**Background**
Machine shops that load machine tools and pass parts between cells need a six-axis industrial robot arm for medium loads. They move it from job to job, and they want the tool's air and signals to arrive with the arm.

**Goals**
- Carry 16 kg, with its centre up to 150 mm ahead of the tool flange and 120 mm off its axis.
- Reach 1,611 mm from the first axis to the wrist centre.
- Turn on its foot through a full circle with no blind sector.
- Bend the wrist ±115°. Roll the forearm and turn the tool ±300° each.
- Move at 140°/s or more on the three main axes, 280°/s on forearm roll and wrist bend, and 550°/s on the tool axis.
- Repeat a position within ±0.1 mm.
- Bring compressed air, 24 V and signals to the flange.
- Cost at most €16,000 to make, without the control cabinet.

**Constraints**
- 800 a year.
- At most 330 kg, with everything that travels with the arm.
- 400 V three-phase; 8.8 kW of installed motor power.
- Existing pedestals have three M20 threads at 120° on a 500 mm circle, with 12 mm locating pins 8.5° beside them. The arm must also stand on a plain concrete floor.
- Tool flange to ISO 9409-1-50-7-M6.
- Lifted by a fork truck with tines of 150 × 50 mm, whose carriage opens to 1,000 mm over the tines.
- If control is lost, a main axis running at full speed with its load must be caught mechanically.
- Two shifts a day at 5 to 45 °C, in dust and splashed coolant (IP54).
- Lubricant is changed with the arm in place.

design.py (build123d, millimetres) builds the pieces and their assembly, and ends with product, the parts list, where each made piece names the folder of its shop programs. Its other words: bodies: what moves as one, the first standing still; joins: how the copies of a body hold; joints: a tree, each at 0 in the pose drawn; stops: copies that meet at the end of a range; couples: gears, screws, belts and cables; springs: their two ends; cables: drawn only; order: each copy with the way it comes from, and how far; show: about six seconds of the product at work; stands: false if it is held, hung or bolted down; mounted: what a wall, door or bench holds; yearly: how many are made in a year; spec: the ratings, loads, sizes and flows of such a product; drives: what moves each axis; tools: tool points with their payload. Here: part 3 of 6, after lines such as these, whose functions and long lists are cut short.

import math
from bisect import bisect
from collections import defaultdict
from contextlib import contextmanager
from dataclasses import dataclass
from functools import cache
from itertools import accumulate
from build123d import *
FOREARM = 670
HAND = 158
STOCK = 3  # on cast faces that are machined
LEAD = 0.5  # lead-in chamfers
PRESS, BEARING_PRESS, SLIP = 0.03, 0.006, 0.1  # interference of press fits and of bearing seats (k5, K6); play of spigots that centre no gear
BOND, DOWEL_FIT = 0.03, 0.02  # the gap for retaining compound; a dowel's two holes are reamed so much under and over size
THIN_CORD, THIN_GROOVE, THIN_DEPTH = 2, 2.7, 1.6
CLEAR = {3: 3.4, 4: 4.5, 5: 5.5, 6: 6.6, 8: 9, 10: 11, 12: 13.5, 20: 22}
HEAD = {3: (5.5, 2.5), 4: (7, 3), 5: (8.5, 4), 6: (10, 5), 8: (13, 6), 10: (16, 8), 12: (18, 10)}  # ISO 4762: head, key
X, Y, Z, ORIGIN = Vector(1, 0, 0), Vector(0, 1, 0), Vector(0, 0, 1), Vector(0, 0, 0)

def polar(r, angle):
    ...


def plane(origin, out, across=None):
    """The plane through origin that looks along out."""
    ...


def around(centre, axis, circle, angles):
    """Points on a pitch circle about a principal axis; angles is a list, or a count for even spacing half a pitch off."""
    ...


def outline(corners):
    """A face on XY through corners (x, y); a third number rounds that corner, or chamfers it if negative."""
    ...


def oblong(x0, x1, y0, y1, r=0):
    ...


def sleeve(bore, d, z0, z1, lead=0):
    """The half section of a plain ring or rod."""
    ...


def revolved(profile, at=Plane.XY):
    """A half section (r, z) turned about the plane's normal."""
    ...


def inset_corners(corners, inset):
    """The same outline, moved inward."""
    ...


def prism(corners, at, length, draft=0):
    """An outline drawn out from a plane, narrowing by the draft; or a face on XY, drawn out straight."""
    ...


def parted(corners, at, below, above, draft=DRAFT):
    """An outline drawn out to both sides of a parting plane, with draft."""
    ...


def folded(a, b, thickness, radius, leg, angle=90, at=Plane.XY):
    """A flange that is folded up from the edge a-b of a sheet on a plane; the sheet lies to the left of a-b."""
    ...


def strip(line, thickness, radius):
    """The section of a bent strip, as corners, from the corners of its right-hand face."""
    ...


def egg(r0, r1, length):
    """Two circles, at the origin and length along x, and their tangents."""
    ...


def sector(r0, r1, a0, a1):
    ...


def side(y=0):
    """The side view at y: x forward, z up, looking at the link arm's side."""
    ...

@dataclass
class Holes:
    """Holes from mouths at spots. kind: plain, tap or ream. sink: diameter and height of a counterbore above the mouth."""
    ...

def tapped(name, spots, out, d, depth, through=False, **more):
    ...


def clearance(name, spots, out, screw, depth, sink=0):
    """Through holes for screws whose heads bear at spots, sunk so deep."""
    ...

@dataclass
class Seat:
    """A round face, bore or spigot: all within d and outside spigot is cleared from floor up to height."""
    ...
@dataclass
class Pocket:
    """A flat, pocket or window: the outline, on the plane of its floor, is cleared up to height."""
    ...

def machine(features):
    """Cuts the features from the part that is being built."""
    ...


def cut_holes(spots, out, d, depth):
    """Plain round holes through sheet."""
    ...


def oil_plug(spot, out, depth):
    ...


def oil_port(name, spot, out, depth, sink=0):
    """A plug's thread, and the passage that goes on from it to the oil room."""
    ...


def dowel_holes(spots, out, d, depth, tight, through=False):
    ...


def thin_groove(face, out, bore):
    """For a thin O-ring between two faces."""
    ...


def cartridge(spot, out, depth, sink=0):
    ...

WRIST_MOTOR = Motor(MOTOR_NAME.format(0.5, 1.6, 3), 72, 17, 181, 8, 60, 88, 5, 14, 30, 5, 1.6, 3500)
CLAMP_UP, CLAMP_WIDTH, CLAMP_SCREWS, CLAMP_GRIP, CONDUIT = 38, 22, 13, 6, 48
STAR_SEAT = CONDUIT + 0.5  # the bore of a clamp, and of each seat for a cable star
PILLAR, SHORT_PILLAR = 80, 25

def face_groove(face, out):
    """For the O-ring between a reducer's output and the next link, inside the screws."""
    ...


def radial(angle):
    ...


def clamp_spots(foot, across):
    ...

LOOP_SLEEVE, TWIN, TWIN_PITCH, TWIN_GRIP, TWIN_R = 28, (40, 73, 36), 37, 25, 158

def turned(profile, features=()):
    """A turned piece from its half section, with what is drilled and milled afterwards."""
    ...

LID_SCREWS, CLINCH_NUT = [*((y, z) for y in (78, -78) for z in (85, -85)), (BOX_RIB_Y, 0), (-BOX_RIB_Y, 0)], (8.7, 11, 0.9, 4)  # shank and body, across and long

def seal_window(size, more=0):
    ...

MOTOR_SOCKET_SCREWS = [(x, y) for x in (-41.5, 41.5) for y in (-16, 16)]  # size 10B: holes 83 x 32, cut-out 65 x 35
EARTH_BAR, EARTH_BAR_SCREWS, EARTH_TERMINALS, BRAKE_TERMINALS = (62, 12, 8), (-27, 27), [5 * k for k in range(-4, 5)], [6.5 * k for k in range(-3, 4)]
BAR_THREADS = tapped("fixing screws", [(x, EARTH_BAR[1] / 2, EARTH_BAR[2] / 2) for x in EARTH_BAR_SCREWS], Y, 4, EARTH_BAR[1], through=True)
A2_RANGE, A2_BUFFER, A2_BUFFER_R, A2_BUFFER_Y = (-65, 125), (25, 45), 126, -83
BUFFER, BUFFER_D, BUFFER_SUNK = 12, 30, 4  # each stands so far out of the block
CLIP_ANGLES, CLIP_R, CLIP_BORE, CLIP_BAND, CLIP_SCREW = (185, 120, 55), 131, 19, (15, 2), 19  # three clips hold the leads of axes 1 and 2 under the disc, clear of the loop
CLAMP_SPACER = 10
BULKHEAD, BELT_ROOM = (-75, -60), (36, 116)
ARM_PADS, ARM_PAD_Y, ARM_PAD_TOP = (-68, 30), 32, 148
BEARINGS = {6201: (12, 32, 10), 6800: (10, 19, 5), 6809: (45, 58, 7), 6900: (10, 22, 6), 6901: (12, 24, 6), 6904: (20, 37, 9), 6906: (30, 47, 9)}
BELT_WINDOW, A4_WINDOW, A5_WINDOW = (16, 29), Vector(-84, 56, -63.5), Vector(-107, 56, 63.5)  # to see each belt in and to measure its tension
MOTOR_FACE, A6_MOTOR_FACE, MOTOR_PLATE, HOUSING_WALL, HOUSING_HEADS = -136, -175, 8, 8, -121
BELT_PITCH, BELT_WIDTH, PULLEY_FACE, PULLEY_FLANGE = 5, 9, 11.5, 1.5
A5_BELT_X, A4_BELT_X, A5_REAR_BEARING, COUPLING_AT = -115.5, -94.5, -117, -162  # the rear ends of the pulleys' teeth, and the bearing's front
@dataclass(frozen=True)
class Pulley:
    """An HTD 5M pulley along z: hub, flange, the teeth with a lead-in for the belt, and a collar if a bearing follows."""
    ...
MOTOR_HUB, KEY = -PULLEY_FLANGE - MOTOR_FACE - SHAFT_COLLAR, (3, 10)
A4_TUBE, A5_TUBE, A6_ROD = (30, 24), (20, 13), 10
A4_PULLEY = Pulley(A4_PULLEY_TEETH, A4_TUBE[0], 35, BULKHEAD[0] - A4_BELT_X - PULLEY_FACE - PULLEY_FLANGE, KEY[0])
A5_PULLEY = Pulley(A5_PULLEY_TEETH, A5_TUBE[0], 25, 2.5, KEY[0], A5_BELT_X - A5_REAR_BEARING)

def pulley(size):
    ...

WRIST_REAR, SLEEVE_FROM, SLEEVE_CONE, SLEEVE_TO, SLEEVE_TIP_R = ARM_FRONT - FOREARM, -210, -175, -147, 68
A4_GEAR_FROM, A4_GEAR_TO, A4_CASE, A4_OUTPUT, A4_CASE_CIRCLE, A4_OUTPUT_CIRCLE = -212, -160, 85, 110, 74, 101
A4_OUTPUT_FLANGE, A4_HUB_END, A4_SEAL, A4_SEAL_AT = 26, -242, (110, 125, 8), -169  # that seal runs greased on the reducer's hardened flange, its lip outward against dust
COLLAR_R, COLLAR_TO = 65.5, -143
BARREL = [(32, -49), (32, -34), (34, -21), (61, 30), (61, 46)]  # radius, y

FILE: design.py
# The scoop drops ahead of each buffer, so that the swing housing can press it in without meeting the neck
SCOOP = [(-133, 64), (-103, 38.5, 3), (-97, 27.5, 5), (-55, 25, 150), (-10, 24)]  # x, half height of the neck
NECK_FLAT_Y, NECK_FLAT_FROM = -47, -88
A5_BEARINGS, A6_BEARINGS = (-157, -52), (-50, -34)  # where each bearing begins
A5_PINION_BACK = A5_BEARINGS[1] + BEARINGS[6904][2]
A5_GEAR_PILOT, A5_GEAR_FROM, A5_CASE_CIRCLE, A5_OUTPUT_Y, A5_OUTPUT_CIRCLE, A5_SPIGOT = 100, 31, 113, 71, 60, 40
PIVOT, PIVOT_END, SWING_SIDE, RETAINER_CIRCLE = 45, -57, -50, 38.5
A5_RANGE, NECK_CORE = 130, BEARINGS[6904][1] / 2 - STOCK
A5_BUFFER_OUT = Vector(polar(1, 50)[0], 0, polar(1, 50)[1])
A5_BUFFER_AT = Vector(-116, 0, 47.5)

@cache
def wrist_outside():
    (r0, y0), *_, (r1, y1) = BARREL
    rear, low = A4_GEAR_TO - STOCK - 2, PIVOT_END - STOCK - 2
    with BuildPart() as neck:
        add(revolved([(0, rear), (A4_OUTPUT / 2 + STOCK, rear), (A4_OUTPUT / 2 + STOCK, SLEEVE_TO - STOCK - 1), (COLLAR_R, SLEEVE_TO - STOCK), (COLLAR_R, COLLAR_TO), (64, COLLAR_TO + 0.5),
                      (50, -58), (42, -17), (0, -16)], Plane(ORIGIN, Y, X)))
        for way in (1, -1):
            add(prism([*((x, way * z, *r) for x, z, *r in SCOOP), (-10, way * 70), (-133, way * 70)], side(80), 160), mode=Mode.SUBTRACT)
            add(prism([(-129, 55), (-131, 70), (-40, 70), (-40, 40)], Plane(ORIGIN, X, Vector(0, -way, -way)).offset(-45), 90), mode=Mode.SUBTRACT)
        add(parted([(-104, -68), (NECK_FLAT_FROM, NECK_FLAT_Y + 1.2, 10), (0, NECK_FLAT_Y + 1.2), (0, -68)], Plane.XY, 60, 60, -1.1), mode=Mode.SUBTRACT)
    with BuildPart() as body:
        add(neck.part)
        add(revolved([(0, low), (PIVOT / 2 + STOCK, low), (PIVOT / 2 + STOCK, y0 - STOCK - 1), (r0, y0 - STOCK), *BARREL[1:-1], (r1, y1 + STOCK + 2), (0, y1 + STOCK + 2)], Plane(ORIGIN, X, Y)))
        add(parted([(rear + 0.5, -80), (-70, -80), (-70, low + 0.5), (80, low + 0.5), (80, y1 + STOCK + 1.5), (-70, y1 + STOCK + 1.5), (-70, 80), (rear + 0.5, 80)], Plane.XY, 70, 70, 1.05), mode=Mode.INTERSECT)
    return body.part


@cache
def wrist_room():
    """The room of the bevel gears in the barrel, and the shafts' way through the neck."""
    pilot = A5_GEAR_PILOT / 2 - STOCK
    with BuildPart() as room:
        add(revolved([(0, -70), (12, -70), (12, -21), (23, -21), (36, 0, 10), (46, 22, 4), (pilot, 28), (pilot, 60), (0, 60)], Plane(ORIGIN, X, Y)))
        add(revolved([(0, -172), (NECK_CORE, -172), (NECK_CORE, -143), (30, -139, 3), (30, -126, 5), (NECK_CORE, -98), (NECK_CORE, -37), (22, -37, 2), (22, -10), (0, -10)], Plane(ORIGIN, Y, X)))
    return room.part


@cache
def wrist_casting():
    return wrist_outside() - wrist_room()


WRIST_BODY = dict(
    rear=Seat("reducer face", X * A4_GEAR_TO, -X, 150, 10),
    spigot=Seat("spigot", X * SLEEVE_TO, -X, 175, SLEEVE_TO - A4_GEAR_TO, spigot=A4_OUTPUT, lead=1),
    a5_bearings=Seat("bearing bore", X * A5_PINION_BACK, -X, BEARINGS[6904][1], A5_PINION_BACK - A4_GEAR_TO, lead=LEAD, fit=True),
    groove=face_groove(X * A4_GEAR_TO, -X),
    dowel=dowel_holes(around(X * A4_GEAR_TO, X, A4_OUTPUT_CIRCLE, [0]), -X, 4, 5, False),
    a4_gear=tapped("A4 reducer screws", around(X * A4_GEAR_TO, X, A4_OUTPUT_CIRCLE, 12), -X, 4, 11),
    face=Seat("reducer face", Y * BARREL[-1][1], Y, 2 * BARREL[-1][0] + 4, 10),
    pilot=Seat("reducer pilot", Y * (A5_GEAR_FROM - 1), Y, A5_GEAR_PILOT, BARREL[-1][1] - A5_GEAR_FROM + 1, lead=1, fit=True),
    a5_gear=tapped("A5 reducer screws", around(Y * BARREL[-1][1], Y, A5_CASE_CIRCLE, 12), Y, 4, 10.5),
    end=Seat("pivot end", Y * PIVOT_END, -Y, 80, 10),
    pivot=Seat("pivot", Y * SWING_SIDE, -Y, 100, SWING_SIDE - PIVOT_END, spigot=PIVOT, lead=LEAD, fit=True),
    relief=Seat("relief", Y * BARREL[0][1], -Y, 100, 1, spigot=PIVOT + 4),
    a6_bearings=Seat("bearing bore", Y * (A6_BEARINGS[1] + 10), -Y, 32, A6_BEARINGS[1] + 10 - PIVOT_END, lead=LEAD, fit=True),
    a6_gear=Holes("mitre gear passage", [Y * (A6_BEARINGS[1] + 10)], -Y, 28, 6, through=True),
    retainer=tapped("retainer screws", around(Y * PIVOT_END, Y, RETAINER_CIRCLE, 4), -Y, 3, 8),
    **{f"buffer {way}": tapped("buffer stud", [(A5_BUFFER_AT.X, 0, way * A5_BUFFER_AT.Z)], Vector(A5_BUFFER_OUT.X, 0, way * A5_BUFFER_OUT.Z), 6, 9, sink=(40, 6)) for way in (1, -1)},
)

# The wrist has two oil rooms, filled with synthetic gear oil ISO VG 150: one from the gear housing to the A5 reducer, and one in the swing housing
# The neck's two bearings are open and pass the oil. With the forearm level, barrel and gear housing are each filled from above until oil shows at their level plugs,
# at the height of the axis, so that both bevel pairs dip in it. The neck's plug drains them when the forearm is raised.
BARREL_PORT, BARREL_PORT_OUT = Vector(50.6, 10, 0), radial(-28)
WRIST_PORTS = dict(oil_port("drain", Vector(-127, 61.5, 0), radial(80.5), 34), level=oil_plug(BARREL_PORT, BARREL_PORT_OUT, 14),
                   fill=oil_plug(BARREL_PORT.rotate(Axis.Y, -90), BARREL_PORT_OUT.rotate(Axis.Y, -90), 14))


def make_wrist_body():
    with BuildPart() as body:
        add(wrist_casting())
        machine([*WRIST_BODY.values(), *WRIST_PORTS.values()])
    return body.part


# Three shafts, one inside the other, from the arm's rear to the wrist; each lies along its own z from its front end
# Both tubes run in ball bearings at each end. The rod runs in a ball and a needle bearing, and through two guides that carry no load but stop it whirling:
# its spans of 255 would whirl at 18000 rpm, and rod and A5 tube together at over 6000; they turn at 2700 and 4125.
MITRE_BACK, SHIM, FLAT, KEY_DEPTH = 24, 0.5, 0.8, 1.8
A6_FRONT_BEARING = MITRE_BACK + SHIM
A4_SHAFT_FRONT, A5_SHAFT_FRONT, A6_SHAFT_FRONT = -178, -A6_FRONT_BEARING - BEARINGS[6800][2], -10
A4_REAR, A5_REAR = A4_SHAFT_FRONT + FOREARM, A5_SHAFT_FRONT + FOREARM  # less a place on the arm's x, they give the same place on the shaft's z
A4_SHAFT_LONG, A5_SHAFT_LONG = A4_REAR - A4_BELT_X + 3.5, A5_REAR - A5_REAR_BEARING + BEARINGS[6904][2] + 2.5
A6_SHAFT_LONG = A6_SHAFT_FRONT + FOREARM - A6_MOTOR_FACE - WRIST_MOTOR.shaft_length - 2
A5_PINION_SCREW, A5_PINION_KEY, A4_HUB_SCREW, A4_HUB_KEY = -34, -36.5, A4_HUB_END + 4.5, -221
A4_PULLEY_AT, A5_PULLEY_AT = A4_REAR - BULKHEAD[0], A5_REAR - A5_REAR_BEARING - A5_PULLEY.length
CIRCLIPS, CIRCLIP_LUGS = {20: (19, 24.2, 1.2), 30: (28.6, 35, 1.5)}, {20: 4, 30: 5}  # DIN 471: groove, outside and thickness; the lugs' width
A4_CLIPS = [(A4_PULLEY_AT - BEARINGS[6906][2], -1), (A4_PULLEY_AT + A4_PULLEY.length, 1)]  # the face that each holds, and the side that it lies on
A5_CLIPS = [(A5_SHAFT_FRONT - A5_BEARINGS[0], 1), (A5_PULLEY_AT, -1), (A5_PULLEY_AT + A5_PULLEY.length + BEARINGS[6904][2], 1)]
ROD_SEAT, ROD_SEAL, ROD_NEEDLES, ROD_GUIDE, ROD_GUIDES = 14, 3, 14, 20, (243, 497)


def grooved(d, *grooves):
    """The outside of a tube through its grooves; each is a circlip's place and whether the tube is turned down, for retaining compound, before and after it."""
    corners = []
    for (face, way), before, after in grooves:
        root, _, thickness = CIRCLIPS[d]
        low, high = sorted((face, face + way * (thickness + 0.1)))
        corners += [((d - BOND * before) / 2, low), (root / 2, low), (root / 2, high), ((d - BOND * after) / 2, high)]
    return corners


A4_SHAFT = [(A4_TUBE[1] / 2, 0), (A4_TUBE[0] / 2, 0, -LEAD), *grooved(A4_TUBE[0], (A4_CLIPS[0], False, True), (A4_CLIPS[1], True, True)),
            ((A4_TUBE[0] - BOND) / 2, A4_SHAFT_LONG, -0.3), (A4_TUBE[1] / 2, A4_SHAFT_LONG)]
A5_SHAFT = [(ROD_SEAT / 2, 0), ((A5_TUBE[0] - BOND) / 2, 0, -0.3), *grooved(A5_TUBE[0], (A5_CLIPS[0], True, False), (A5_CLIPS[1], False, True), (A5_CLIPS[2], True, True)),
            ((A5_TUBE[0] - BOND) / 2, A5_SHAFT_LONG, -0.3), ((ROD_SEAT - PRESS) / 2, A5_SHAFT_LONG, -0.3), ((ROD_SEAT - PRESS) / 2, A5_SHAFT_LONG - ROD_NEEDLES), (A5_TUBE[1] / 2, A5_SHAFT_LONG - ROD_NEEDLES),
            (A5_TUBE[1] / 2, ROD_SEAL + 1), (ROD_SEAT / 2, ROD_SEAL + 1)]
A6_BONDED = A6_SHAFT_FRONT - A5_SHAFT_FRONT
A6_SHAFT = [(0, 0), ((A6_ROD - BOND) / 2, 0, -LEAD), ((A6_ROD - BOND) / 2, A6_BONDED), (A6_ROD / 2, A6_BONDED), (A6_ROD / 2, A6_SHAFT_LONG, -LEAD), (0, A6_SHAFT_LONG)]


def flat(d, z, length=7):
    """A flat toward +x, for a set screw or a gear's D-bore."""
    return Pocket("flat", plane((d / 2 - FLAT, 0, z), X), oblong(-16, 16, -length / 2, length / 2), 3)


def keyseat(d, z, out=X):
    return Pocket("keyseat", plane(out * (d / 2 - KEY_DEPTH) + Z * z, out), oblong(-KEY[0] / 2, KEY[0] / 2, -KEY[1] / 2, KEY[1] / 2, KEY[0] / 2), 3)


# Keys carry the torque; a set screw opposite keeps the wave generator and the bevel pinion in their places
A4_KEYS = (A4_SHAFT_FRONT - A4_HUB_KEY, A4_PULLEY_AT + A4_PULLEY.length - 7)
A5_KEYS = (A5_SHAFT_FRONT - A5_PINION_KEY, A5_PULLEY_AT + A5_PULLEY.length / 2)
A4_SHAFT_CUTS = [flat(A4_TUBE[0], A4_SHAFT_FRONT - A4_HUB_SCREW), *(keyseat(A4_TUBE[0], z, -X) for z in A4_KEYS)]
A5_SHAFT_CUTS = [flat(A5_TUBE[0], A5_SHAFT_FRONT - A5_PINION_SCREW), *(keyseat(A5_TUBE[0], z, -X) for z in A5_KEYS)]
A6_SHAFT_CUTS = [flat(A6_ROD, 0, 2 * (MITRE_BACK + A6_SHAFT_FRONT))]


def make_a4_shaft():
    return turned(A4_SHAFT, A4_SHAFT_CUTS)


def make_a5_shaft():
    return turned(A5_SHAFT, A5_SHAFT_CUTS)


def make_a6_shaft():
    return turned(A6_SHAFT, A6_SHAFT_CUTS)


BEARING_SPACER = sleeve(A5_TUBE[0] + 1, 25, 0, A5_BEARINGS[1] - A5_BEARINGS[0] - BEARINGS[6904][2])


def make_bearing_spacer():
    return turned(BEARING_SPACER)


# The two cross shafts of axis 6 carry a mitre gear and a pulley; z runs from the gears' apex toward the belt
BELT_CENTRES, WRIST_BELT_Y = 76, -63
BIG_PULLEY, SMALL_PULLEY = Pulley(38, A6_ROD, 18, 4, KEY[0]), Pulley(20, A6_ROD, 18, 4, KEY[0])
PULLEY_SEAT = -WRIST_BELT_Y - PULLEY_FLANGE - BIG_PULLEY.hub_length
CROSS_END = PULLEY_SEAT + BIG_PULLEY.length - 0.5
JOURNAL = (12 + BEARING_PRESS) / 2
CROSS_SHAFT = [(0, 10), (5, 10, -LEAD), (5, MITRE_BACK), (JOURNAL, MITRE_BACK, -0.3), (JOURNAL, -A6_BEARINGS[1]), (8, -A6_BEARINGS[1]), (8, -A6_BEARINGS[0] - 10), (JOURNAL, -A6_BEARINGS[0] - 10),
               (JOURNAL, PULLEY_SEAT, -LEAD), (5, PULLEY_SEAT), (5, CROSS_END, -LEAD), (0, CROSS_END)]
CROSS_KEY = PULLEY_SEAT + 7
CROSS_SHAFT_CUTS = dict(gear=flat(A6_ROD, MITRE_BACK - 12, 24), pulley=keyseat(A6_ROD, CROSS_KEY), disc=tapped("disc screw", [Z * CROSS_END], Z, 4, 7.5))
CROSS_SEAL = (12, 22, 5)
RETAINER_FLANGE, RETAINER_RING, RETAINER_RING_AT = 3.5, 28, 3 - A6_BEARINGS[0]
RETAINER_GROOVE = [(r, RETAINER_RING_AT + way * THIN_GROOVE / 2) for r, way in ((15.95, -1), (16 - THIN_DEPTH, -1), (16 - THIN_DEPTH, 1), (15.95, 1))]
RETAINER = [(13, -A6_BEARINGS[0]), (15.95, -A6_BEARINGS[0], -0.3), *RETAINER_GROOVE, (15.95, -PIVOT_END), (24.5, -PIVOT_END), (24.5, RETAINER_FLANGE - PIVOT_END, -0.3), (9.5, RETAINER_FLANGE - PIVOT_END),
            (9.5, 6 - A6_BEARINGS[0]), (CROSS_SEAL[1] / 2, 6 - A6_BEARINGS[0]), (CROSS_SEAL[1] / 2, 1 - A6_BEARINGS[0]), (13, 0.5 - A6_BEARINGS[0])]
RETAINER_CUTS = [Holes("screw holes", around(Z * (1.7 - PIVOT_END), Z, RETAINER_CIRCLE, 4), Z, CLEAR[3], 1.7, through=True, sink=(6.2, 3))]


def make_cross_shaft():
    return turned(CROSS_SHAFT, CROSS_SHAFT_CUTS.values())


def make_retainer():
    return turned(RETAINER, RETAINER_CUTS)


def make_big_pulley():
    return pulley(BIG_PULLEY)


def make_small_pulley():
    return pulley(SMALL_PULLEY)


# Swing housing: a cheek on the A5 reducer, and a nose that carries the A6 reducer
CHEEK_R, CHEEK_IN, CHEEK_EDGE, CHEEK_OUT, NOSE, NOSE_HALF = 62, 73.5, 94, 105, 111, 48
A6_GEAR_PILOT, A6_GEAR_FROM, A6_CASE_CIRCLE = 56, BELT_CENTRES + MITRE_BACK + SHIM, 85
SWING_PLAN = [(-70, CHEEK_IN), (60, CHEEK_IN, 4), (82, 45, 8), (76, 23, 20), (47, -12, 20), (41, SWING_SIDE - STOCK - 1), (NOSE + STOCK + 1, SWING_SIDE - STOCK - 1), (NOSE + STOCK + 1, 45),
              (72, 90, 20), (30, CHEEK_OUT + 0.5), (-70, CHEEK_OUT + 0.5)]
NOSE_WEDGE = [(30, 0), (41, 5), (62, 27.5, 40), (86, NOSE_HALF + 1), (86, 70), (30, 70)]  # what clears the neck at the ends of the swing
CASE_SPOTS = around((BELT_CENTRES, SWING_SIDE, 0), Y, 48, (0, 90, 180, 270))
CASE_DOWELS = around((BELT_CENTRES, SWING_SIDE, 0), Y, 70, (62, -62))
CHEEK_HEADS, A5_ZERO, A5_DOWEL_OUT = 88, Vector(57, 86, 0), 2.5


@cache
def swing_casting():
    with BuildPart() as swing:
        with BuildSketch(side(CHEEK_OUT + 5)):
            add(egg(CHEEK_R, NOSE_HALF, 85))
            add(outline(oblong(85, NOSE + 10, -NOSE_HALF, NOSE_HALF)))
        extrude(amount=170)
        add(parted(SWING_PLAN, Plane.XY, 64, 64), mode=Mode.INTERSECT)
        dome = [egg(CHEEK_R + 3, NOSE_HALF + 5, 85), egg(30, 22, 12)]
        add(Solid.make_box(300, 30, 300, Plane((-150, CHEEK_EDGE - 1, -150))) - Solid.make_loft([side(y) * face.outer_wire() for y, face in zip((CHEEK_EDGE - 1, CHEEK_OUT + 2), dome)], ruled=True), mode=Mode.SUBTRACT)
        for way in (1, -1):
            add(prism([(x, way * z, *r) for x, z, *r in NOSE_WEDGE], side(58), 120), mode=Mode.SUBTRACT)
        add(revolved([(0, -1), (32, -1), (40, 9), (0, 9)], plane(Y * (A5_OUTPUT_Y - STOCK - 1), Y)) & parted(oblong(-50, 50, A5_OUTPUT_Y - STOCK - 1, CHEEK_EDGE), Plane.XY, 50, 50))
    return swing.part


SWING = dict(
    side=Pocket("belt case face", plane(Y * SWING_SIDE, -Y), oblong(10, 145, -80, 80), 10),
    bearings=Seat("bearing bore", Vector(BELT_CENTRES, A6_BEARINGS[1] + 10, 0), -Y, 32, A6_BEARINGS[1] + 10 - SWING_SIDE, lead=LEAD, fit=True),
    gear_room=Seat("mitre gear room", Vector(BELT_CENTRES, -3, 0), -Y, 28.5, 25),
    case=tapped("belt case screws", CASE_SPOTS, -Y, 5, 12),
    dowels=dowel_holes(CASE_DOWELS, -Y, 4, 7, True),
    cheek=Seat("reducer face", Y * A5_OUTPUT_Y, -Y, 78, 8),
    spigot=Seat("reducer spigot", Y * (A5_OUTPUT_Y + 3), -Y, A5_SPIGOT, 3, lead=LEAD, fit=True),
    a5_dowel=dowel_holes(around(Y * A5_OUTPUT_Y, Y, A5_OUTPUT_CIRCLE, [180]), -Y, 4, A5_DOWEL_OUT + 1, False),
    zero=cartridge(A5_ZERO, Y, 15, 14),
    a5_gear=clearance("A5 reducer screws", around(Y * CHEEK_HEADS, Y, A5_OUTPUT_CIRCLE, 8), Y, 6, CHEEK_HEADS - A5_OUTPUT_Y, sink=20),
    front=Pocket("reducer face", plane(X * NOSE, X), oblong(-85, 85, -80, 80), 10),
    pilot=Seat("reducer pilot", X * (A6_GEAR_FROM - 0.5), X, A6_GEAR_PILOT, NOSE - A6_GEAR_FROM + 0.5, lead=1, fit=True),
    wheel_room=Seat("mitre gear room", X * (BELT_CENTRES + 7), X, 28.5, 20),
    a6_gear=tapped("A6 reducer screws", around(X * NOSE, X, A6_CASE_CIRCLE, 8), X, 4, 10.5),
    **oil_port("level", Vector(92, 58, 0), Y, 46, sink=22),
)
SWING_FILL = oil_port("fill", Vector(92, 0, NOSE_HALF + 0.5), Z, 36)


def make_swing_housing():
    with BuildPart() as swing:
        add(swing_casting())
        machine([*SWING.values(), *SWING_FILL.values()])
    return swing.part


# Belt case and cover lie along their own z, from the swing housing's side outward
CASE_R, CASE_DEPTH, CASE_FLOOR, CASE_RIM = (60, 45), 22, 8.5, 14
COVER_GASKET, COVER_WASHER = 1, (4.3, 9, 0.8)  # washers in the gasket's holes stop its squeeze at a fifth
# A sealed bearing on an eccentric stud presses on the belt's back; half a turn of the stud takes up 4 mm of slack
IDLER_AT, IDLER_THROW, IDLER_LIFT, IDLER_HEAD, IDLER_ROOM = Vector(47, 20.9, 0), 1.6, 5.25, 3, 39
IDLER_BORE, IDLER_D, IDLER_WIDE = BEARINGS[6201]
IDLER_TOP = IDLER_LIFT + IDLER_WIDE + IDLER_HEAD
IDLER_STUD = [(0, 0), ((IDLER_BORE + BEARING_PRESS) / 2, 0, -0.3), ((IDLER_BORE + BEARING_PRESS) / 2, IDLER_TOP - IDLER_HEAD), (8, IDLER_TOP - IDLER_HEAD), (8, IDLER_TOP, -0.3), (0, IDLER_TOP)]
IDLER_STUD_CUTS = dict(
    {f"flat {way}": Pocket("spanner flat", Plane.XY.offset(IDLER_TOP - IDLER_HEAD + 0.8), oblong(-30, 30, *sorted((way * 6.5, way * 34))), IDLER_HEAD) for way in (1, -1)},
    screw=Holes("screw hole", [(IDLER_THROW, 0, IDLER_TOP)], Z, 5.3, IDLER_TOP, through=True),
)
CASE_RING = 35
COVER_EDGE, COVER_CROWN, COVER_WALL, COVER_HEADS = 12.5, 22.5, 5, 6.5
RIM_SPOTS = [Vector(x, 0, 0) + Vector(*polar(r - 8, a), 0) for x, r, a in ((0, CASE_R[0], 80), (0, CASE_R[0], 146), (0, CASE_R[0], -146), (0, CASE_R[0], -80), (BELT_CENTRES, CASE_R[1], -55), (BELT_CENTRES, CASE_R[1], 55))]
BELT_CASE = dict(
    pivot=Seat("way for the pivot", -Z, Z, 54, CASE_FLOOR + 1),
    shaft=Seat("way for the cross shaft", Vector(BELT_CENTRES, 0, -1), Z, 19.5, CASE_FLOOR + 1),
    bearing=Seat("pivot bearing", Z * BEARINGS[6809][2], -Z, BEARINGS[6809][1] - BEARING_PRESS, BEARINGS[6809][2], lead=LEAD, fit=True),
    seal=Seat("seal seat", Vector(BELT_CENTRES, 0, CROSS_SEAL[2] + 0.5), -Z, CROSS_SEAL[1], CROSS_SEAL[2] + 0.5, lead=LEAD, fit=True),
    groove=thin_groove(X * BELT_CENTRES, -Z, CASE_RING),
    screws=Holes("screw holes", [(s.X, s.Z, 3) for s in CASE_SPOTS], Z, CLEAR[5], 3, through=True, sink=(10, CASE_FLOOR - 2)),
    dowels=dowel_holes([(s.X, s.Z, 0) for s in CASE_DOWELS], -Z, 4, 4.5, False),
    cover=tapped("cover screws", [spot + Z * CASE_DEPTH for spot in RIM_SPOTS], Z, 4, 11),
    idler=tapped("idler screw", [IDLER_AT + Vector(IDLER_THROW, 0, 0)], -Z, 5, CASE_FLOOR, through=True),
)


def make_idler_stud():
    return turned(IDLER_STUD, IDLER_STUD_CUTS.values())


def case_outline(inset=0):
    return egg(CASE_R[0] - inset, CASE_R[1] - inset, BELT_CENTRES)


def case_room():
    with BuildSketch() as room:
        add(case_outline(CASE_RIM))
        with Locations(IDLER_AT):
            Circle(IDLER_ROOM / 2)
    return room.face()


def belt_case_blank():
    with BuildPart() as case:
        extrude(case_outline(), CASE_DEPTH, Z)
        extrude(Plane.XY.offset(CASE_FLOOR) * case_room(), CASE_DEPTH, Z, mode=Mode.SUBTRACT)
    return case.part


def make_belt_case():
    with BuildPart() as case:
        add(belt_case_blank())
        machine(BELT_CASE.values())
    return case.part


def make_cover_gasket():
    with BuildPart() as gasket:
        with BuildSketch():
            add(case_outline(1.5))
            add(case_room(), mode=Mode.SUBTRACT)
            with Locations(RIM_SPOTS):
                Circle(COVER_WASHER[1] / 2, mode=Mode.SUBTRACT)
        extrude(amount=COVER_GASKET)
    return gasket.part


def cover_loft(rows, ruled=True):
    return Solid.make_loft([Plane.XY.offset(z) * case_outline(inset).outer_wire() for z, inset in rows], ruled)


@cache
def belt_cover_outside():
    with BuildPart() as cover:
        add(cover_loft([(-STOCK, 1.3), (COVER_EDGE - 1.5, 2), (COVER_EDGE, 3.5)]))
        add(cover_loft([(COVER_EDGE, 3.5), (COVER_EDGE + 4.5, 14), (COVER_CROWN - 1.5, 28), (COVER_CROWN, 40)], False))
    return cover.part


def belt_cover_room():
    return cover_loft([(-STOCK, CASE_RIM), (COVER_EDGE - 3, CASE_RIM + 0.6), (COVER_EDGE - 0.5, CASE_RIM + 3), (COVER_CROWN - COVER_WALL - 1.5, 29), (COVER_CROWN - COVER_WALL, 40)])


def belt_cover_casting():
    return belt_cover_outside() - belt_cover_room()


BELT_COVER = dict(
    joint=Pocket("joint face", plane(ORIGIN, -Z), oblong(-95, 155, -95, 95), 6),
    idler=Seat("room for the idler", IDLER_AT + Z * 8, -Z, IDLER_ROOM, 8),
    screws=clearance("screw holes", [spot + Z * COVER_HEADS for spot in RIM_SPOTS], Z, 4, COVER_HEADS, sink=14),
)


def make_belt_cover():
    with BuildPart() as cover:
        add(belt_cover_casting())
        machine(BELT_COVER.values())
    return cover.part


# Tool flange to ISO 9409-1-50-7-M6, along its own z from the wrist centre
A6_CASE_FLANGE, A6_CASE, A6_OUTPUT_X, A6_SPIGOT = 95, 74, 146, 38
TOOL_CIRCLE, TOOL_OUTSIDE, TOOL_BORE, TOOL_STEP = 50, 63, 31.5, 6
TOOL_FLANGE = [(0, A6_OUTPUT_X + 2.5), (A6_SPIGOT / 2, A6_OUTPUT_X + 2.5), (A6_SPIGOT / 2, A6_OUTPUT_X, -LEAD), (A6_CASE / 2, A6_OUTPUT_X, -LEAD), (A6_CASE / 2, HAND - TOOL_STEP, -LEAD),
               (TOOL_OUTSIDE / 2, HAND - TOOL_STEP), (TOOL_OUTSIDE / 2, HAND, -LEAD), (TOOL_BORE / 2, HAND, -LEAD), (TOOL_BORE / 2, HAND - TOOL_STEP), (0, HAND - TOOL_STEP)]
A6_DOWEL = Vector(0, -11.5, 0)


def gauge_notch(floor, out):
    """Axis 6 is at zero when a 4 mm gauge pin lies in the notches of both flange and reducer"""
    return Pocket("gauge notch", Plane(Z * floor, X * out.Z, out), oblong(-2, 2, A6_CASE / 2 - 2.5, A6_CASE / 2 + 8, 1.9), 4.5)


TOOL_FLANGE_CUTS = dict(
    tool=tapped("tool screws", around(Z * HAND, Z, TOOL_CIRCLE, [90 + 45 * k for k in range(1, 8)]), Z, 6, HAND - A6_OUTPUT_X, through=True),
    pin=Holes("locating hole", around(Z * HAND, Z, TOOL_CIRCLE, [90]), Z, 6, HAND - A6_OUTPUT_X, "ream", True),
    screws=clearance("reducer screws", around(Z * (HAND - 5), Z, TOOL_CIRCLE, 8), Z, 4, HAND - 5 - A6_OUTPUT_X, sink=6),
    dowel=dowel_holes([A6_DOWEL + Z * (HAND - TOOL_STEP)], Z, 4, HAND - TOOL_STEP - TOOL_FLANGE[0][1], False, True),
    zero=gauge_notch(A6_OUTPUT_X + 4, -Z),
)


def make_tool_flange():
    return turned(TOOL_FLANGE, TOOL_FLANGE_CUTS.values())


# The split ring that carries the conduit's last clamp; its own z runs back from the flange's face, y up
RING_OUT, RING_GAP, RING_LUG, RING_LUG_Y, RING_LUG_HIGH, RING_LUG_BACK = 52, 0.5, 12, 47, 14, 19
# A stalk holds the clamp leaning, so that the hose leaves outward, 135 from axis 6, and passes belt cover and cheek at every angle
SHELF_TOP, SHELF_BACK, SHELF_LEAN, SHELF, SHELF_HALF = 96, 34, 12, 8, 22
SHELF_UNDER, SHELF_END, STALK_HALF, STALK_BEND = 84, 44, 16, 12
SHELF_AT = plane((0, SHELF_TOP, SHELF_BACK), (0, *polar(1, -SHELF_LEAN)), X)
RING_SCREWS = [(x, RING_LUG_BACK - 7.5) for x in (RING_LUG_Y, -RING_LUG_Y)]
HOSE_HOLDER = dict(
    ring=Holes("ring screws", [(x, RING_LUG_HIGH, z) for x, z in RING_SCREWS], Y, CLEAR[4], RING_LUG_HIGH, through=True),
    clamp=tapped("clamp screws", clamp_spots(SHELF_AT.origin, X), SHELF_AT.z_dir, 6, SHELF, through=True),
)
HOLDER_CAP = dict(ring=tapped("ring screws", [(x, RING_GAP, z) for x, z in RING_SCREWS], -Y, 4, RING_LUG_HIGH - RING_GAP, through=True))


def shelf_height(z):
    return SHELF_TOP + (z - SHELF_BACK) * math.tan(math.radians(SHELF_LEAN))


SHELF_CUTS = dict(
    {f"neck {way}": Pocket("side of the bend", plane(Z * STALK_BEND, -Z), oblong(*sorted((way * STALK_HALF, way * 50)), -125, -60), STALK_BEND) for way in (1, -1)},
    top=Pocket("clamp seat", Plane.YZ.offset(-SHELF_HALF - 0.5), [(SHELF_UNDER - 12, 0), (shelf_height(0), 0, 5), (shelf_height(75), 75), (135, 75), (135, -30), (SHELF_UNDER - 12, -30)], 2 * SHELF_HALF + 1),
    under=Pocket("underside", plane(SHELF_AT.origin - X * (SHELF_HALF + 0.5), X, SHELF_AT.z_dir), oblong(-SHELF - 26, -SHELF, -29, 40, 8.5), 2 * SHELF_HALF + 1),
)


def tangent(point, r, way):
    """Where a line from point touches the circle about the origin."""
    return polar(r, math.degrees(math.atan2(point[1], point[0]) + way * math.acos(r / math.hypot(*point))))


def half_ring(shelf):
    with BuildPart() as ring:
        with BuildSketch():
            Circle(RING_OUT)
            lug = (RING_LUG_Y + RING_LUG / 2, RING_LUG_HIGH)
            stalk = [tangent((STALK_HALF, RING_OUT), RING_OUT, -1), (STALK_HALF, RING_OUT, 11), (STALK_HALF, SHELF_UNDER - 8, 11), (SHELF_HALF, SHELF_UNDER)] if shelf else []
            right = [(lug[0], 0), lug, tangent(lug, RING_OUT, 1), *stalk]
            add(outline([*right, *((-x, *rest) for x, *rest in right[::-1])]))
            Circle((TOOL_OUTSIDE - PRESS) / 2, mode=Mode.SUBTRACT)
            add(outline(oblong(-60, 60, -60, RING_GAP)), mode=Mode.SUBTRACT)
        extrude(amount=TOOL_STEP)
        for way in (1, -1):
            add(prism(oblong(way * RING_LUG_Y - RING_LUG / 2, way * RING_LUG_Y + RING_LUG / 2, RING_GAP, RING_LUG_HIGH), Plane.XY, RING_LUG_BACK))
        if shelf:
            add(prism(oblong(-SHELF_HALF, SHELF_HALF, SHELF_UNDER, SHELF_TOP + 3), Plane.XY, SHELF_END))
    return ring.part


def make_hose_holder():
    with BuildPart() as holder:
        add(half_ring(True))
        machine([*SHELF_CUTS.values(), *HOSE_HOLDER.values()])
    return holder.part


def make_holder_cap():
    with BuildPart() as cap:
        add(half_ring(False))
        machine(HOLDER_CAP.values())
    return cap.part


# ---------------------------------------------------------------- hose store of the energy supply, in the arm's frame
CARRIER, GUIDE, CROSS_BAR, TRAY, STORE_COVER, SIDE_SHEET, PLUG_SHEET = 10, 3, 8, 3, 2, 4, 4
GUIDE_Z, TRAY_Z = ARM_PAD_TOP - GUIDE, ARM_PAD_TOP + CARRIER
BAR_Z, ROOF_Z = GUIDE_Z - CROSS_BAR, TRAY_Z + TRAY + PILLAR
STORE_REAR, STORE_FRONT, MOUTH_FRONT, STORE_RIGHT, STORE_LEFT, STORE_CHAMFER = -333, 158, 198, -65, 265, (87, 72)
STORE_PILLARS, MOUTH_PILLARS = [(-318, 25), (-200, -44), (125, 70), (125, -44)], [(178, -44), (178, 70)]
PAD_SPOTS = [(x, y) for x in ARM_PADS for y in (ARM_PAD_Y, -ARM_PAD_Y)]
BAR_SCREWS, BAR_HOLES, SIDE_SCREWS = [(171, 39), (190, 39)], [(171, 159), (190, 159)], [(92, 45), (124, 45)]
STORE_INLET, STORE_INLET_D = (62, 45), 28
OUTLET_CLAMP, STORE_CLAMP = Vector(MOUTH_FRONT + 1 + CLAMP_WIDTH / 2, -5, ARM_PAD_TOP + CLAMP_SPACER), Vector(70, 227, TRAY_Z + TRAY)
HOSE_BEND_X, HOSE_BEND = -178, (STORE_CLAMP.Y - OUTLET_CLAMP.Y) / 2  # the hose's U is as wide as the store allows
# The return spring lies on the hose from the outlet to the middle of the U, 565 long. It draws the hose in with 30 N, with 60 N after a stroke of 450, and is solid at 86
RETURN_SPRING, HOSE_COLLAR, COLLAR_GRIP = (2.4, 56, 1015), (62, 20), 6  # wire, outside and free length
SPRING_STRAIGHT = OUTLET_CLAMP.X - CLAMP_WIDTH / 2 - HOSE_BEND_X
SPRING_END = plane((HOSE_BEND + COLLAR_GRIP, 0, SPRING_STRAIGHT + HOSE_BEND), X)
BAR_CLAMPS = (Vector(169, -8, BAR_Z), Vector(238, -8, BAR_Z))
GUIDE_REAR, GUIDE_ROLL_AT, GUIDE_ROLL, GUIDE_ANGLE, GUIDE_LIP, GUIDE_RIGHT, GUIDE_LEFT = 78, 262, 74, 55, 50, -91, 130


def on(z, spots):
    return [Vector(spot[0], spot[1], z) if isinstance(spot, tuple) else Vector(spot.X, spot.Y, z) for spot in spots]


def flat_sheet(corners, z, thickness, *holes):
    """A laser-cut sheet lying at z; each of holes is a diameter and its spots."""
    with BuildPart() as sheet:
        with BuildSketch(Plane.XY.offset(z)):
            add(outline(corners))
            for d, spots in holes:
                with Locations(on(0, spots)):
                    Circle(d / 2, mode=Mode.SUBTRACT)
        extrude(amount=thickness)
    return sheet.part


CARRIER_CUTS = dict(screws=tapped("pillars and screws", on(TRAY_Z, STORE_PILLARS + MOUTH_PILLARS + BAR_SCREWS + SIDE_SCREWS), Z, 6, CARRIER, through=True),
                    spare=Holes("spare hole", on(TRAY_Z, [(-345, 83)]), Z, 6, CARRIER, through=True))


def carrier_blank():
    return flat_sheet([(-353, 36), (-353, 90), (MOUTH_FRONT, 90), (MOUTH_FRONT, -54), (-240, -54)], ARM_PAD_TOP, CARRIER, (CLEAR[8], PAD_SPOTS), (STORE_INLET_D, [STORE_INLET]))


def make_carrier_plate():
    with BuildPart() as plate:
        add(carrier_blank())
        machine(CARRIER_CUTS.values())
    return plate.part


def store_outline(front, inset=0):
    x, y = STORE_CHAMFER
    corners = [(front + inset, STORE_LEFT), (STORE_REAR + x, STORE_LEFT), (STORE_REAR, STORE_LEFT - y), (STORE_REAR, STORE_RIGHT + y), (STORE_REAR + x, STORE_RIGHT), (front + inset, STORE_RIGHT)]
    return [corner[:2] for corner in inset_corners(corners, inset)]


def make_hose_tray():
    screws = STORE_PILLARS + MOUTH_PILLARS + BAR_SCREWS + SIDE_SCREWS + clamp_spots(STORE_CLAMP, Y)
    return flat_sheet(store_outline(MOUTH_FRONT), TRAY_Z, TRAY, (CLEAR[6], screws), (CLEAR[8], PAD_SPOTS), (STORE_INLET_D, [STORE_INLET]), (5, BAR_HOLES))


STORE_BEND = 2
STORE_WALL = PILLAR - STORE_BEND - 0.5


def fold_down(a, b, thickness, radius, leg, z, angle=90):
    """A flange that is folded down from the edge a-b of a level sheet whose top is at z; the sheet lies to the left of a-b."""
    return folded((b[0], -b[1]), (a[0], -a[1]), thickness, radius, leg, angle, plane(Z * z, -Z))

def make_store_cover():
    edge = store_outline(STORE_FRONT, STORE_COVER + STORE_BEND)
    with BuildPart() as cover:
        add(flat_sheet(edge, ROOF_Z, STORE_COVER, (CLEAR[6], STORE_PILLARS)))
        for a, b in zip(on(0, edge), on(0, edge[1:])):
            relief = (b - a).normalized()
            add(fold_down(tuple(a + relief), tuple(b - relief), STORE_COVER, STORE_BEND, STORE_WALL, ROOF_Z + STORE_COVER))
    return cover.part


def make_mouth_frame():
    front = MOUTH_FRONT - STORE_COVER - STORE_BEND
    with BuildPart() as frame:
        add(flat_sheet(oblong(STORE_FRONT + 0.5, front, STORE_RIGHT, STORE_LEFT), ROOF_Z, STORE_COVER, (CLEAR[6], MOUTH_PILLARS), (5, [(x - 3, y) for x, y in BAR_SCREWS + BAR_HOLES])))
        add(fold_down((front, STORE_RIGHT), (front, STORE_LEFT), STORE_COVER, STORE_BEND, STORE_WALL, ROOF_Z + STORE_COVER))
        y, z, r = OUTLET_CLAMP.Y, OUTLET_CLAMP.Z + CLAMP_UP, HOSE_COLLAR[0] / 2 + 1
        add(prism([(y - r, TRAY_Z), (y + r, TRAY_Z), (y + r, z + r, r), (y - r, z + r, r)], Plane.YZ.offset(MOUTH_FRONT), -STORE_COVER), mode=Mode.SUBTRACT)
    return frame.part


def make_hose_guide():
    """The apron that the flange hose runs over."""
    flat = [(GUIDE_REAR, -54), (MOUTH_FRONT - 45, -54), (GUIDE_ROLL_AT, GUIDE_RIGHT), (GUIDE_ROLL_AT, GUIDE_LEFT), (GUIDE_REAR + 28, GUIDE_LEFT, 15), (GUIDE_REAR, 105)]
    with BuildPart() as guide:
        add(flat_sheet(flat, GUIDE_Z, GUIDE, (CLEAR[6], BAR_SCREWS + SIDE_SCREWS + clamp_spots(OUTLET_CLAMP, Y))))
        add(fold_down(flat[2], flat[3], GUIDE, GUIDE_ROLL, GUIDE_LIP, ARM_PAD_TOP, GUIDE_ANGLE))
        lip = Plane(Vector(GUIDE_ROLL_AT, 0, GUIDE_Z - GUIDE_ROLL), Y, Vector(polar(1, 90 - GUIDE_ANGLE)[0], 0, polar(1, 90 - GUIDE_ANGLE)[1])).offset(GUIDE_ROLL)
        cut_holes([lip.from_local_coords((GUIDE_LEFT - 10, 8 - GUIDE_LIP))], -lip.z_dir, 5, GUIDE)
        fillet(guide.edges().filter_by(Axis(ORIGIN, lip.z_dir)).group_by(Axis.X)[-1], 6)
    return guide.part


CROSS_BAR_CUTS = dict(clamps=tapped("clamp screws", on(GUIDE_Z, clamp_spots(OUTLET_CLAMP, Y) + [spot for foot in BAR_CLAMPS for spot in clamp_spots(foot, X)]), Z, 6, CROSS_BAR, through=True),
                      screws=clearance("screw holes", on(GUIDE_Z, BAR_SCREWS), Z, 6, CROSS_BAR), spare=Holes("spare holes", on(GUIDE_Z, [*BAR_HOLES, (174, 239)]), Z, 5, CROSS_BAR, through=True))


def cross_bar_blank():
    rear = MOUTH_FRONT - 50
    corners = [(rear, -67), (MOUTH_FRONT, -67), (MOUTH_FRONT, -35, 4), (GUIDE_ROLL_AT, -35, 4), (GUIDE_ROLL_AT, 20, 4), (MOUTH_FRONT, 20, 4), (MOUTH_FRONT, 263), (rear, 263)]
    return flat_sheet(corners, BAR_Z, CROSS_BAR)


def make_cross_bar():
    with BuildPart() as bar:
        add(cross_bar_blank())
        machine(CROSS_BAR_CUTS.values())
    return bar.part


SIDE_Y, SIDE_LOW, SIDE_TO, SIDE_BEND = 83, 60, 138, 6
PLUG_BRACKET = [(142, SIDE_Y), (142, 124), (274, 187)]


def make_side_bracket():
    edge = SIDE_Y - SIDE_SHEET - SIDE_BEND
    with BuildPart() as bracket:
        add(flat_sheet(oblong(GUIDE_REAR, SIDE_TO, 33, edge), GUIDE_Z - SIDE_SHEET, SIDE_SHEET, (CLEAR[6], SIDE_SCREWS)))
        add(fold_down((SIDE_TO, edge), (GUIDE_REAR, edge), SIDE_SHEET, SIDE_BEND, GUIDE_Z - SIDE_SHEET - SIDE_BEND - SIDE_LOW, GUIDE_Z))
        add(prism([(SIDE_TO, SIDE_LOW), (160, SIDE_LOW, 4), (160, BAR_Z - 9, 4), (SIDE_TO, BAR_Z - 9)], side(SIDE_Y), SIDE_SHEET))
    return bracket.part


def make_plug_bracket():
    """The plate for the user's own plugs and valves."""
    (x0, y0), (x1, y1) = PLUG_BRACKET[1:]
    along = Vector(x1 - x0, y1 - y0, 0).normalized()
    with BuildPart() as bracket:
        with BuildSketch(Plane.XY.offset(SIDE_LOW + 4)):
            add(outline(strip(PLUG_BRACKET[::-1], PLUG_SHEET, SIDE_BEND)))
        extrude(amount=60)
        cut_holes([Vector(x1, y1, SIDE_LOW + 34) - along * back for back in (30, 75)], Z.cross(along), 22.5, PLUG_SHEET)
    return bracket.part


# ---------------------------------------------------------------- standard parts
BUTTON = {3: (5.7, 1.65, 2), 4: (7.6, 2.2, 2.5), 5: (9.5, 2.75, 3), 6: (10.5, 3.3, 4), 8: (14, 4.4, 5)}  # ISO 7380: head, height, key


def hexagon(across, z0, z1):
    return prism([polar(across / math.sqrt(3), 60 * k) for k in range(6)], Plane.XY.offset(z0), z1 - z0)


def shank(d, length):
    return [(0, -length), (d / 2, -length, -min(0.6, 0.12 * d)), (d / 2, 0)]


def fastener(profile, key, z0, z1):
    with BuildPart() as screw:
        add(turned(profile))
        add(hexagon(key, z0, z1), mode=Mode.SUBTRACT)
    return screw.part


def make_cap_screw(d, length):
    head, key = HEAD[d]
    return fastener([*shank(d, length), (head / 2, 0), (head / 2, d, -0.08 * d), (0, d)], key, 0.45 * d, d)


def make_button_screw(d, length):
    head, high, key = BUTTON[d]
    return fastener([*shank(d, length), (head / 2, 0), (head / 2, 0.15 * high), (0.4 * head, 0.65 * high), (0.24 * head, high), (0, high)], key, 0.35 * high, high)


def make_set_screw(d, length):
    return fastener([*shank(d, length), (0, 0)], d / 2, -0.39 * length, 0)


def with_hexagon(profile, across, z0, z1, bore=0):
    bevel = min(0.09 * across, 0.4 * (z1 - z0))
    with BuildPart() as part:
        add(hexagon(across, z0, z1))
        add(revolved([(0, z0), (0.58 * across, z0, -bevel), (0.58 * across, z1, -bevel), (0, z1)]), mode=Mode.INTERSECT)
        if profile:
            add(revolved(profile))
        if bore:
            add(revolved(bore), mode=Mode.SUBTRACT)
    return part.part


def make_hexagon_screw(d, length, across_flats, height):
    return with_hexagon([*shank(d, length), (0, 0)], across_flats, 0, height)


def make_nut(d, across_flats, height):
    return with_hexagon(None, across_flats, 0, height, sleeve(0, d, 0, height))


PILLAR_STUD = 10


def make_pillar(length):
    return with_hexagon([*shank(6, PILLAR_STUD), (0, 0)], 10, 0, length, sleeve(0, 6, length - 14, length))


def make_ring(bore, d, length, lead=0):
    """Washers, sleeves, dowels and rings of all kinds."""
    return turned(sleeve(bore, d, 0, length, lead))


def make_bearing_ring(bore, d, width, inner):
    track = bore + 0.32 * (d - bore)
    return make_ring(bore, track, width) if inner else make_ring(track + 0.5, d, width, 0.3)


def make_shaft_seal(bore, d, width, wall=1.6):
    r, R = bore / 2, d / 2 + 0.1
    return turned([(r + 0.6, 0), (R, 0, -0.4), (R, width), (R - wall, width), (R - wall, wall), (r + 1.5 * wall, wall), (r + 1.5 * wall, width - 1), (r + 0.6, width - 1), (r - 0.1, width - 2.2), (r + 0.6, width - 3.4)])


def make_o_ring(bore, cord):
    with BuildPart() as ring:
        Torus((bore + cord) / 2, cord / 2)
    return ring.part


def make_circlip(d):
    (groove, outside, thickness), lug = CIRCLIPS[d], CIRCLIP_LUGS[d]
    with BuildPart() as clip:
        with BuildSketch():
            add([sector(groove / 2, outside / 2, 8, 352), *(sector(groove / 2, groove / 2 + lug, *ends) for ends in ((8, 28), (332, 352)))])
            with Locations([polar((groove + lug) / 2, angle) for angle in (18, -18)]):
                Circle(1, mode=Mode.SUBTRACT)
        extrude(amount=thickness)
    return clip.part


def make_clinch_nut():
    shank_d, body, low, high = CLINCH_NUT
    return turned([(3, -low), (shank_d / 2, -low), (shank_d / 2, 0), (body / 2, 0), (body / 2, high), (3, high)])


def make_key():
    with BuildPart() as key:
        with BuildSketch():
            SlotOverall(KEY[1] - 0.1, KEY[0])
        extrude(amount=KEY[0])
    return key.part


def make_buffer():
    r, length = BUFFER_D / 2, BUFFER_SUNK + BUFFER
    return turned([*shank(8, 12), (r, 0, -LEAD), (r, length, 3), (0, length)])


def make_shoulder_buffer():
    d, length = A2_BUFFER
    return turned([*shank(8, 10), (d / 2, 0, -LEAD), (d / 2, length, 2), (0, length)])


def make_wrist_buffer():
    return turned([*shank(6, 7), (19, 0), (19, 3), (15, 3), (15, 5.5), (10.5, 5.5), (10.5, 8, 1), (0, 8)])


def make_zeroing_cartridge(reach=12.6):
    return with_hexagon([(0, -reach), (1.2, 0.4 - reach), (1.2, -10), (4, -10), (4, 0), (5, 0), (5, 8.5, 1), (0, 8.5)], 10.5, 0, 4.5)


def make_conduit_guide():
    """Stands on z = 0; a conduit slides through it along x, or a cable star is pressed in."""
    r, half = STAR_SEAT / 2, CLAMP_WIDTH / 2
    with BuildPart() as guide:
        with BuildSketch(Plane.YZ):
            with Locations((0, CLAMP_UP)):
                Circle(CONDUIT / 2 + 10)
            add(outline([(-22, 0), (22, 0), (22, 14), (-22, 14)]))
        extrude(amount=half, both=True)
        add(revolved([(0, -half), (r + 1, -half), (r, 2 - half), (r, half - 2), (r + 1, half), (0, half)], plane(Z * CLAMP_UP, X)), mode=Mode.SUBTRACT)
        machine([clearance("screw holes", clamp_spots(Z * CLAMP_GRIP, Y), Z, 6, CLAMP_GRIP, sink=70)])
    return guide.part


def make_conduit_clamp():
    """The same body in two shells that snap shut; two ribs lock in the conduit's corrugations."""
    with BuildPart() as clamp:
        add(make_conduit_guide())
        add([revolved(sleeve(CONDUIT - 4, CONDUIT + 4, x - 1, x + 1), plane(Z * CLAMP_UP, X)) for x in (-7.5, 7.5)])
        for way in (1, -1):  # the seam between the shells
            add(prism(oblong(*sorted((way * (CONDUIT / 2 + 9), way * CONDUIT)), CLAMP_UP - 0.3, CLAMP_UP + 0.3), Plane.YZ.offset(-CLAMP_WIDTH), 2 * CLAMP_WIDTH), mode=Mode.SUBTRACT)
    return clamp.part


def make_twin_clamp():
    """Stands on z = 0; two conduits pass along x, each locked by two ribs. Its screws go through the web between them."""
    (long, wide, high), r = TWIN, LOOP_SLEEVE / 2
    ribs = [corner for x in (-12, 12) for corner in ((r + 0.25, x - 1), (r - 1.5, x - 1), (r - 1.5, x + 1), (r + 0.25, x + 1))]
    with BuildPart() as clamp:
        with BuildSketch(Plane.YZ):
            add(outline(oblong(-wide / 2, wide / 2, 0, high, 4)))
        extrude(amount=long / 2, both=True)
        for way in (1, -1):
            add(revolved([(0, -long / 2), (r + 1, -long / 2), *ribs, (r + 1, long / 2), (0, long / 2)], plane((0, way * TWIN_PITCH / 2, high / 2), X)), mode=Mode.SUBTRACT)
        machine([clearance("screw holes", clamp_spots(Z * TWIN_GRIP, X), Z, 6, TWIN_GRIP, sink=high)])
    return clamp.part


def make_lead_clip():
    """Stands on z = 0; the leads pass along x, and its tab points to +y."""
    wide, band = CLIP_BAND
    r = CLIP_BORE / 2 + band
    with BuildPart() as clip:
        with BuildSketch(Plane.YZ):
            add(outline(oblong(0, CLIP_SCREW + wide / 2, 0, band)))
            with Locations((0, r)):
                Circle(r)
                Circle(CLIP_BORE / 2, mode=Mode.SUBTRACT)
        extrude(amount=wide / 2, both=True)
        cut_holes([(0, CLIP_SCREW, band)], Z, CLEAR[6], band)
    return clip.part


LEAD_D = {(kind, k): 6 if kind == "Resolver" else 9 if k < 3 else 7 for k in range(6) for kind in ("Power", "Resolver")}
LEAD_PLACES = {(kind, k): Vector(*(polar(17.5, 90 * k + 45 * (kind == "Power")) if k > 1 else polar(7.5, 180 * k) if kind == "Power" else polar(8, 180 * k + 90))) for kind, k in LEAD_D}


EARTH_D, DATA_D, AIR_D, TOOL_D = 4, 6, 8, 9
POWER_HOLES = {**{k: (11 * k - 47.5, LEAD_D["Power", k]) for k in range(6)}, "base": (26, EARTH_D), "column": (38, EARTH_D), "data": (57, DATA_D)}  # place along the seal, and diameter
SIGNAL_HOLES = {**{k: (52 - 10 * k, LEAD_D["Resolver", k]) for k in range(6)}, "air": (-12, AIR_D), "tool": (-26, TOOL_D), "data": (-45, DATA_D)}
SEAL_LONG, SEAL_SQUEEZE = 8, 1.3


def make_lead_seal(size, holes):
    """A slit rubber plug in a wall's window, which grips and seals each lead."""
    with BuildPart() as seal:
        add(prism(seal_window(size, SEAL_SQUEEZE), Plane.XY, SEAL_LONG))
        add(prism(seal_window(size, 3), Plane.XY, -2))
        for place, d in holes.values():
            cut_holes([(place, 0, SEAL_LONG)], Z, d, SEAL_LONG + 2)
    return seal.part


def make_window_plug():
    wide, high = (size / 2 + 0.2 for size in BELT_WINDOW)
    with BuildPart() as plug:
        add(prism(oblong(-wide, wide, -high, high, 7.2), Plane.XY, 6))
    return plug.part


def make_earth_bar():
    """Each core has a hole and a clamping screw of its own."""
    long, wide, high = EARTH_BAR
    with BuildPart() as bar:
        add(prism(oblong(-long / 2, long / 2, -wide / 2, wide / 2, 2), Plane.XY, high))
        add([Solid.make_cylinder(2, 2, Plane((x, 0, high))) for x in EARTH_TERMINALS])
        cut_holes([(x, wide / 2, high / 2) for x in EARTH_TERMINALS], Y, EARTH_D, wide)
        machine([BAR_THREADS])
    return bar.part


def make_brake_terminals():
    """Each way takes the two cores of a brake, or of their supply."""
    long, wide, high = EARTH_BAR
    with BuildPart() as block:
        add(prism(oblong(-long / 2, long / 2, -wide / 2, wide / 2, 1), Plane.XY, high + 2))
        add([prism(oblong(-2.5, 2.5, -1.6, 1.6, 1), plane((x, -wide / 2, high / 2), Y), wide - 3) for x in BRAKE_TERMINALS], mode=Mode.SUBTRACT)
        machine([BAR_THREADS])
    return block.part


def make_cable_star():
    """A slit rubber plug that grips each lead; holes that take none are stopped."""
    with BuildPart() as star:
        with BuildSketch():
            Circle(STAR_SEAT / 2 + 0.4)
            Circle(EARTH_D / 2, mode=Mode.SUBTRACT)
            for lead, place in LEAD_PLACES.items():
                with Locations(place):
                    Circle(LEAD_D[lead] / 2, mode=Mode.SUBTRACT)
        extrude(amount=CLAMP_WIDTH)
    return star.part


def make_return_spring():
    """The room of its coils: along z from the outlet's guide, then a quarter turn toward +x."""
    wire, d, _ = RETURN_SPRING
    with BuildPart() as spring:
        with BuildLine(Plane.XZ):
            straight = Line((0, 0), (0, SPRING_STRAIGHT))
            bend = TangentArc(straight @ 1, (HOSE_BEND, SPRING_STRAIGHT + HOSE_BEND), tangent=straight % 1)
            Line(bend @ 1, bend @ 1 + X * COLLAR_GRIP)
        with BuildSketch():
            Circle(d / 2)
            Circle(d / 2 - wire, mode=Mode.SUBTRACT)
        sweep()
    return spring.part


def make_spring_holder():
    """A conduit guide with a cup on its rear face; the spring's first coil is pushed into it."""
    half, d, coil = CLAMP_WIDTH / 2, HOSE_COLLAR[0], RETURN_SPRING[1] - 2 * PRESS
    with BuildPart() as holder:
        add(make_conduit_guide())
        add(revolved([(coil / 2, half), (d / 2, half), (d / 2, half + COLLAR_GRIP, -1), (coil / 2, half + COLLAR_GRIP, -LEAD)], plane(Z * CLAMP_UP, -X)))
    return holder.part


def make_hose_collar():
    """Two shells that close in a groove of the conduit; the spring's last coil is pushed into them."""
    (d, length), coil = HOSE_COLLAR, RETURN_SPRING[1] - 2 * PRESS
    return turned([(coil / 2, -COLLAR_GRIP), (d / 2, -COLLAR_GRIP, -1), (d / 2, length, -1), (CONDUIT / 2 - 2, length), (CONDUIT / 2 - 2, 0), (coil / 2, 0)])


LUG, LUG_LONG, LUG_BARREL, LOCK_WASHERS = 1.2, 24, 6, {4: (4.3, 8, 0.5), 8: (8.4, 15, 0.8)}


def make_cable_lug(screw):
    with BuildPart() as lug:
        with BuildSketch():
            add(egg(screw / 2 + 3, 2, LUG_LONG - 10))
            Circle(screw / 2 + 0.2, mode=Mode.SUBTRACT)
        extrude(amount=LUG)
        add(revolved([(0, 11), (LUG_BARREL / 2, 11), (LUG_BARREL / 2, LUG_LONG), (2, LUG_LONG), (2, 18), (0, 18)], plane(Z * (LUG_BARREL / 2 + 0.2), X)))
    return lug.part


NIPPLE = 20


def make_hose_nipple():
    return with_hexagon([*shank(10, 9), (6.5, 0), (6.5, NIPPLE, -LEAD), (0, NIPPLE)], 14, 0, 8, sleeve(0, 6, -9, NIPPLE))


SOCKET_EARTH = tapped("earth terminal", [(-21, 0, -12)], -Z, 4, 7)


def make_motor_socket():
    """A 10B bulkhead housing with its insert, standing on the panel."""
    with BuildPart() as socket:
        add(prism(oblong(-46.5, 46.5, -21.7, 21.7, 3), Plane.XY, 4))
        add(prism(oblong(-36.5, 36.5, -21.7, 21.7, 5), Plane.XY, 28))
        add(prism(oblong(-33, 33, -18.5, 18.5, 3), Plane.XY.offset(20), 8), mode=Mode.SUBTRACT)
        add(prism(oblong(-28.5, 28.5, -17, 17, 3), Plane.XY, -12))
        latch_pin = [(0, 20), (3, 20), (3, 27), (5, 27), (5, 28.5), (0, 28.5)]
        add([revolved(latch_pin, plane((x, 0, 18), Y * way)) for x in (-22, 22) for way in (1, -1)])
        cut_holes(on(4, MOTOR_SOCKET_SCREWS), Z, CLEAR[4], 4)
        cut_holes([(x + step, y, 20) for x, rows in ((-20, (-10, 0, 10)), (0, range(-12, 13, 8)), (20, range(-12, 13, 8))) for step in (-4, 4) for y in rows], Z, 3.5, 8)
        machine([SOCKET_EARTH])
    return socket.part


def make_round_socket(across, body, length):
    """Screws into a panel with M20 x 1.5."""
    return with_hexagon([*shank(20, 9), (body / 2, 0), (body / 2, length, -1), (body / 2 - 3, length), (body / 2 - 3, length - 8), (0, length - 8)], across, 0, 7)


def make_air_coupling():
    return with_hexagon([*shank(20, 9), (10.5, 0), (10.5, 9), (9.5, 9), (9.5, 20, -LEAD), (7, 20), (7, 12), (0, 12)], 24, 0, 2.5)
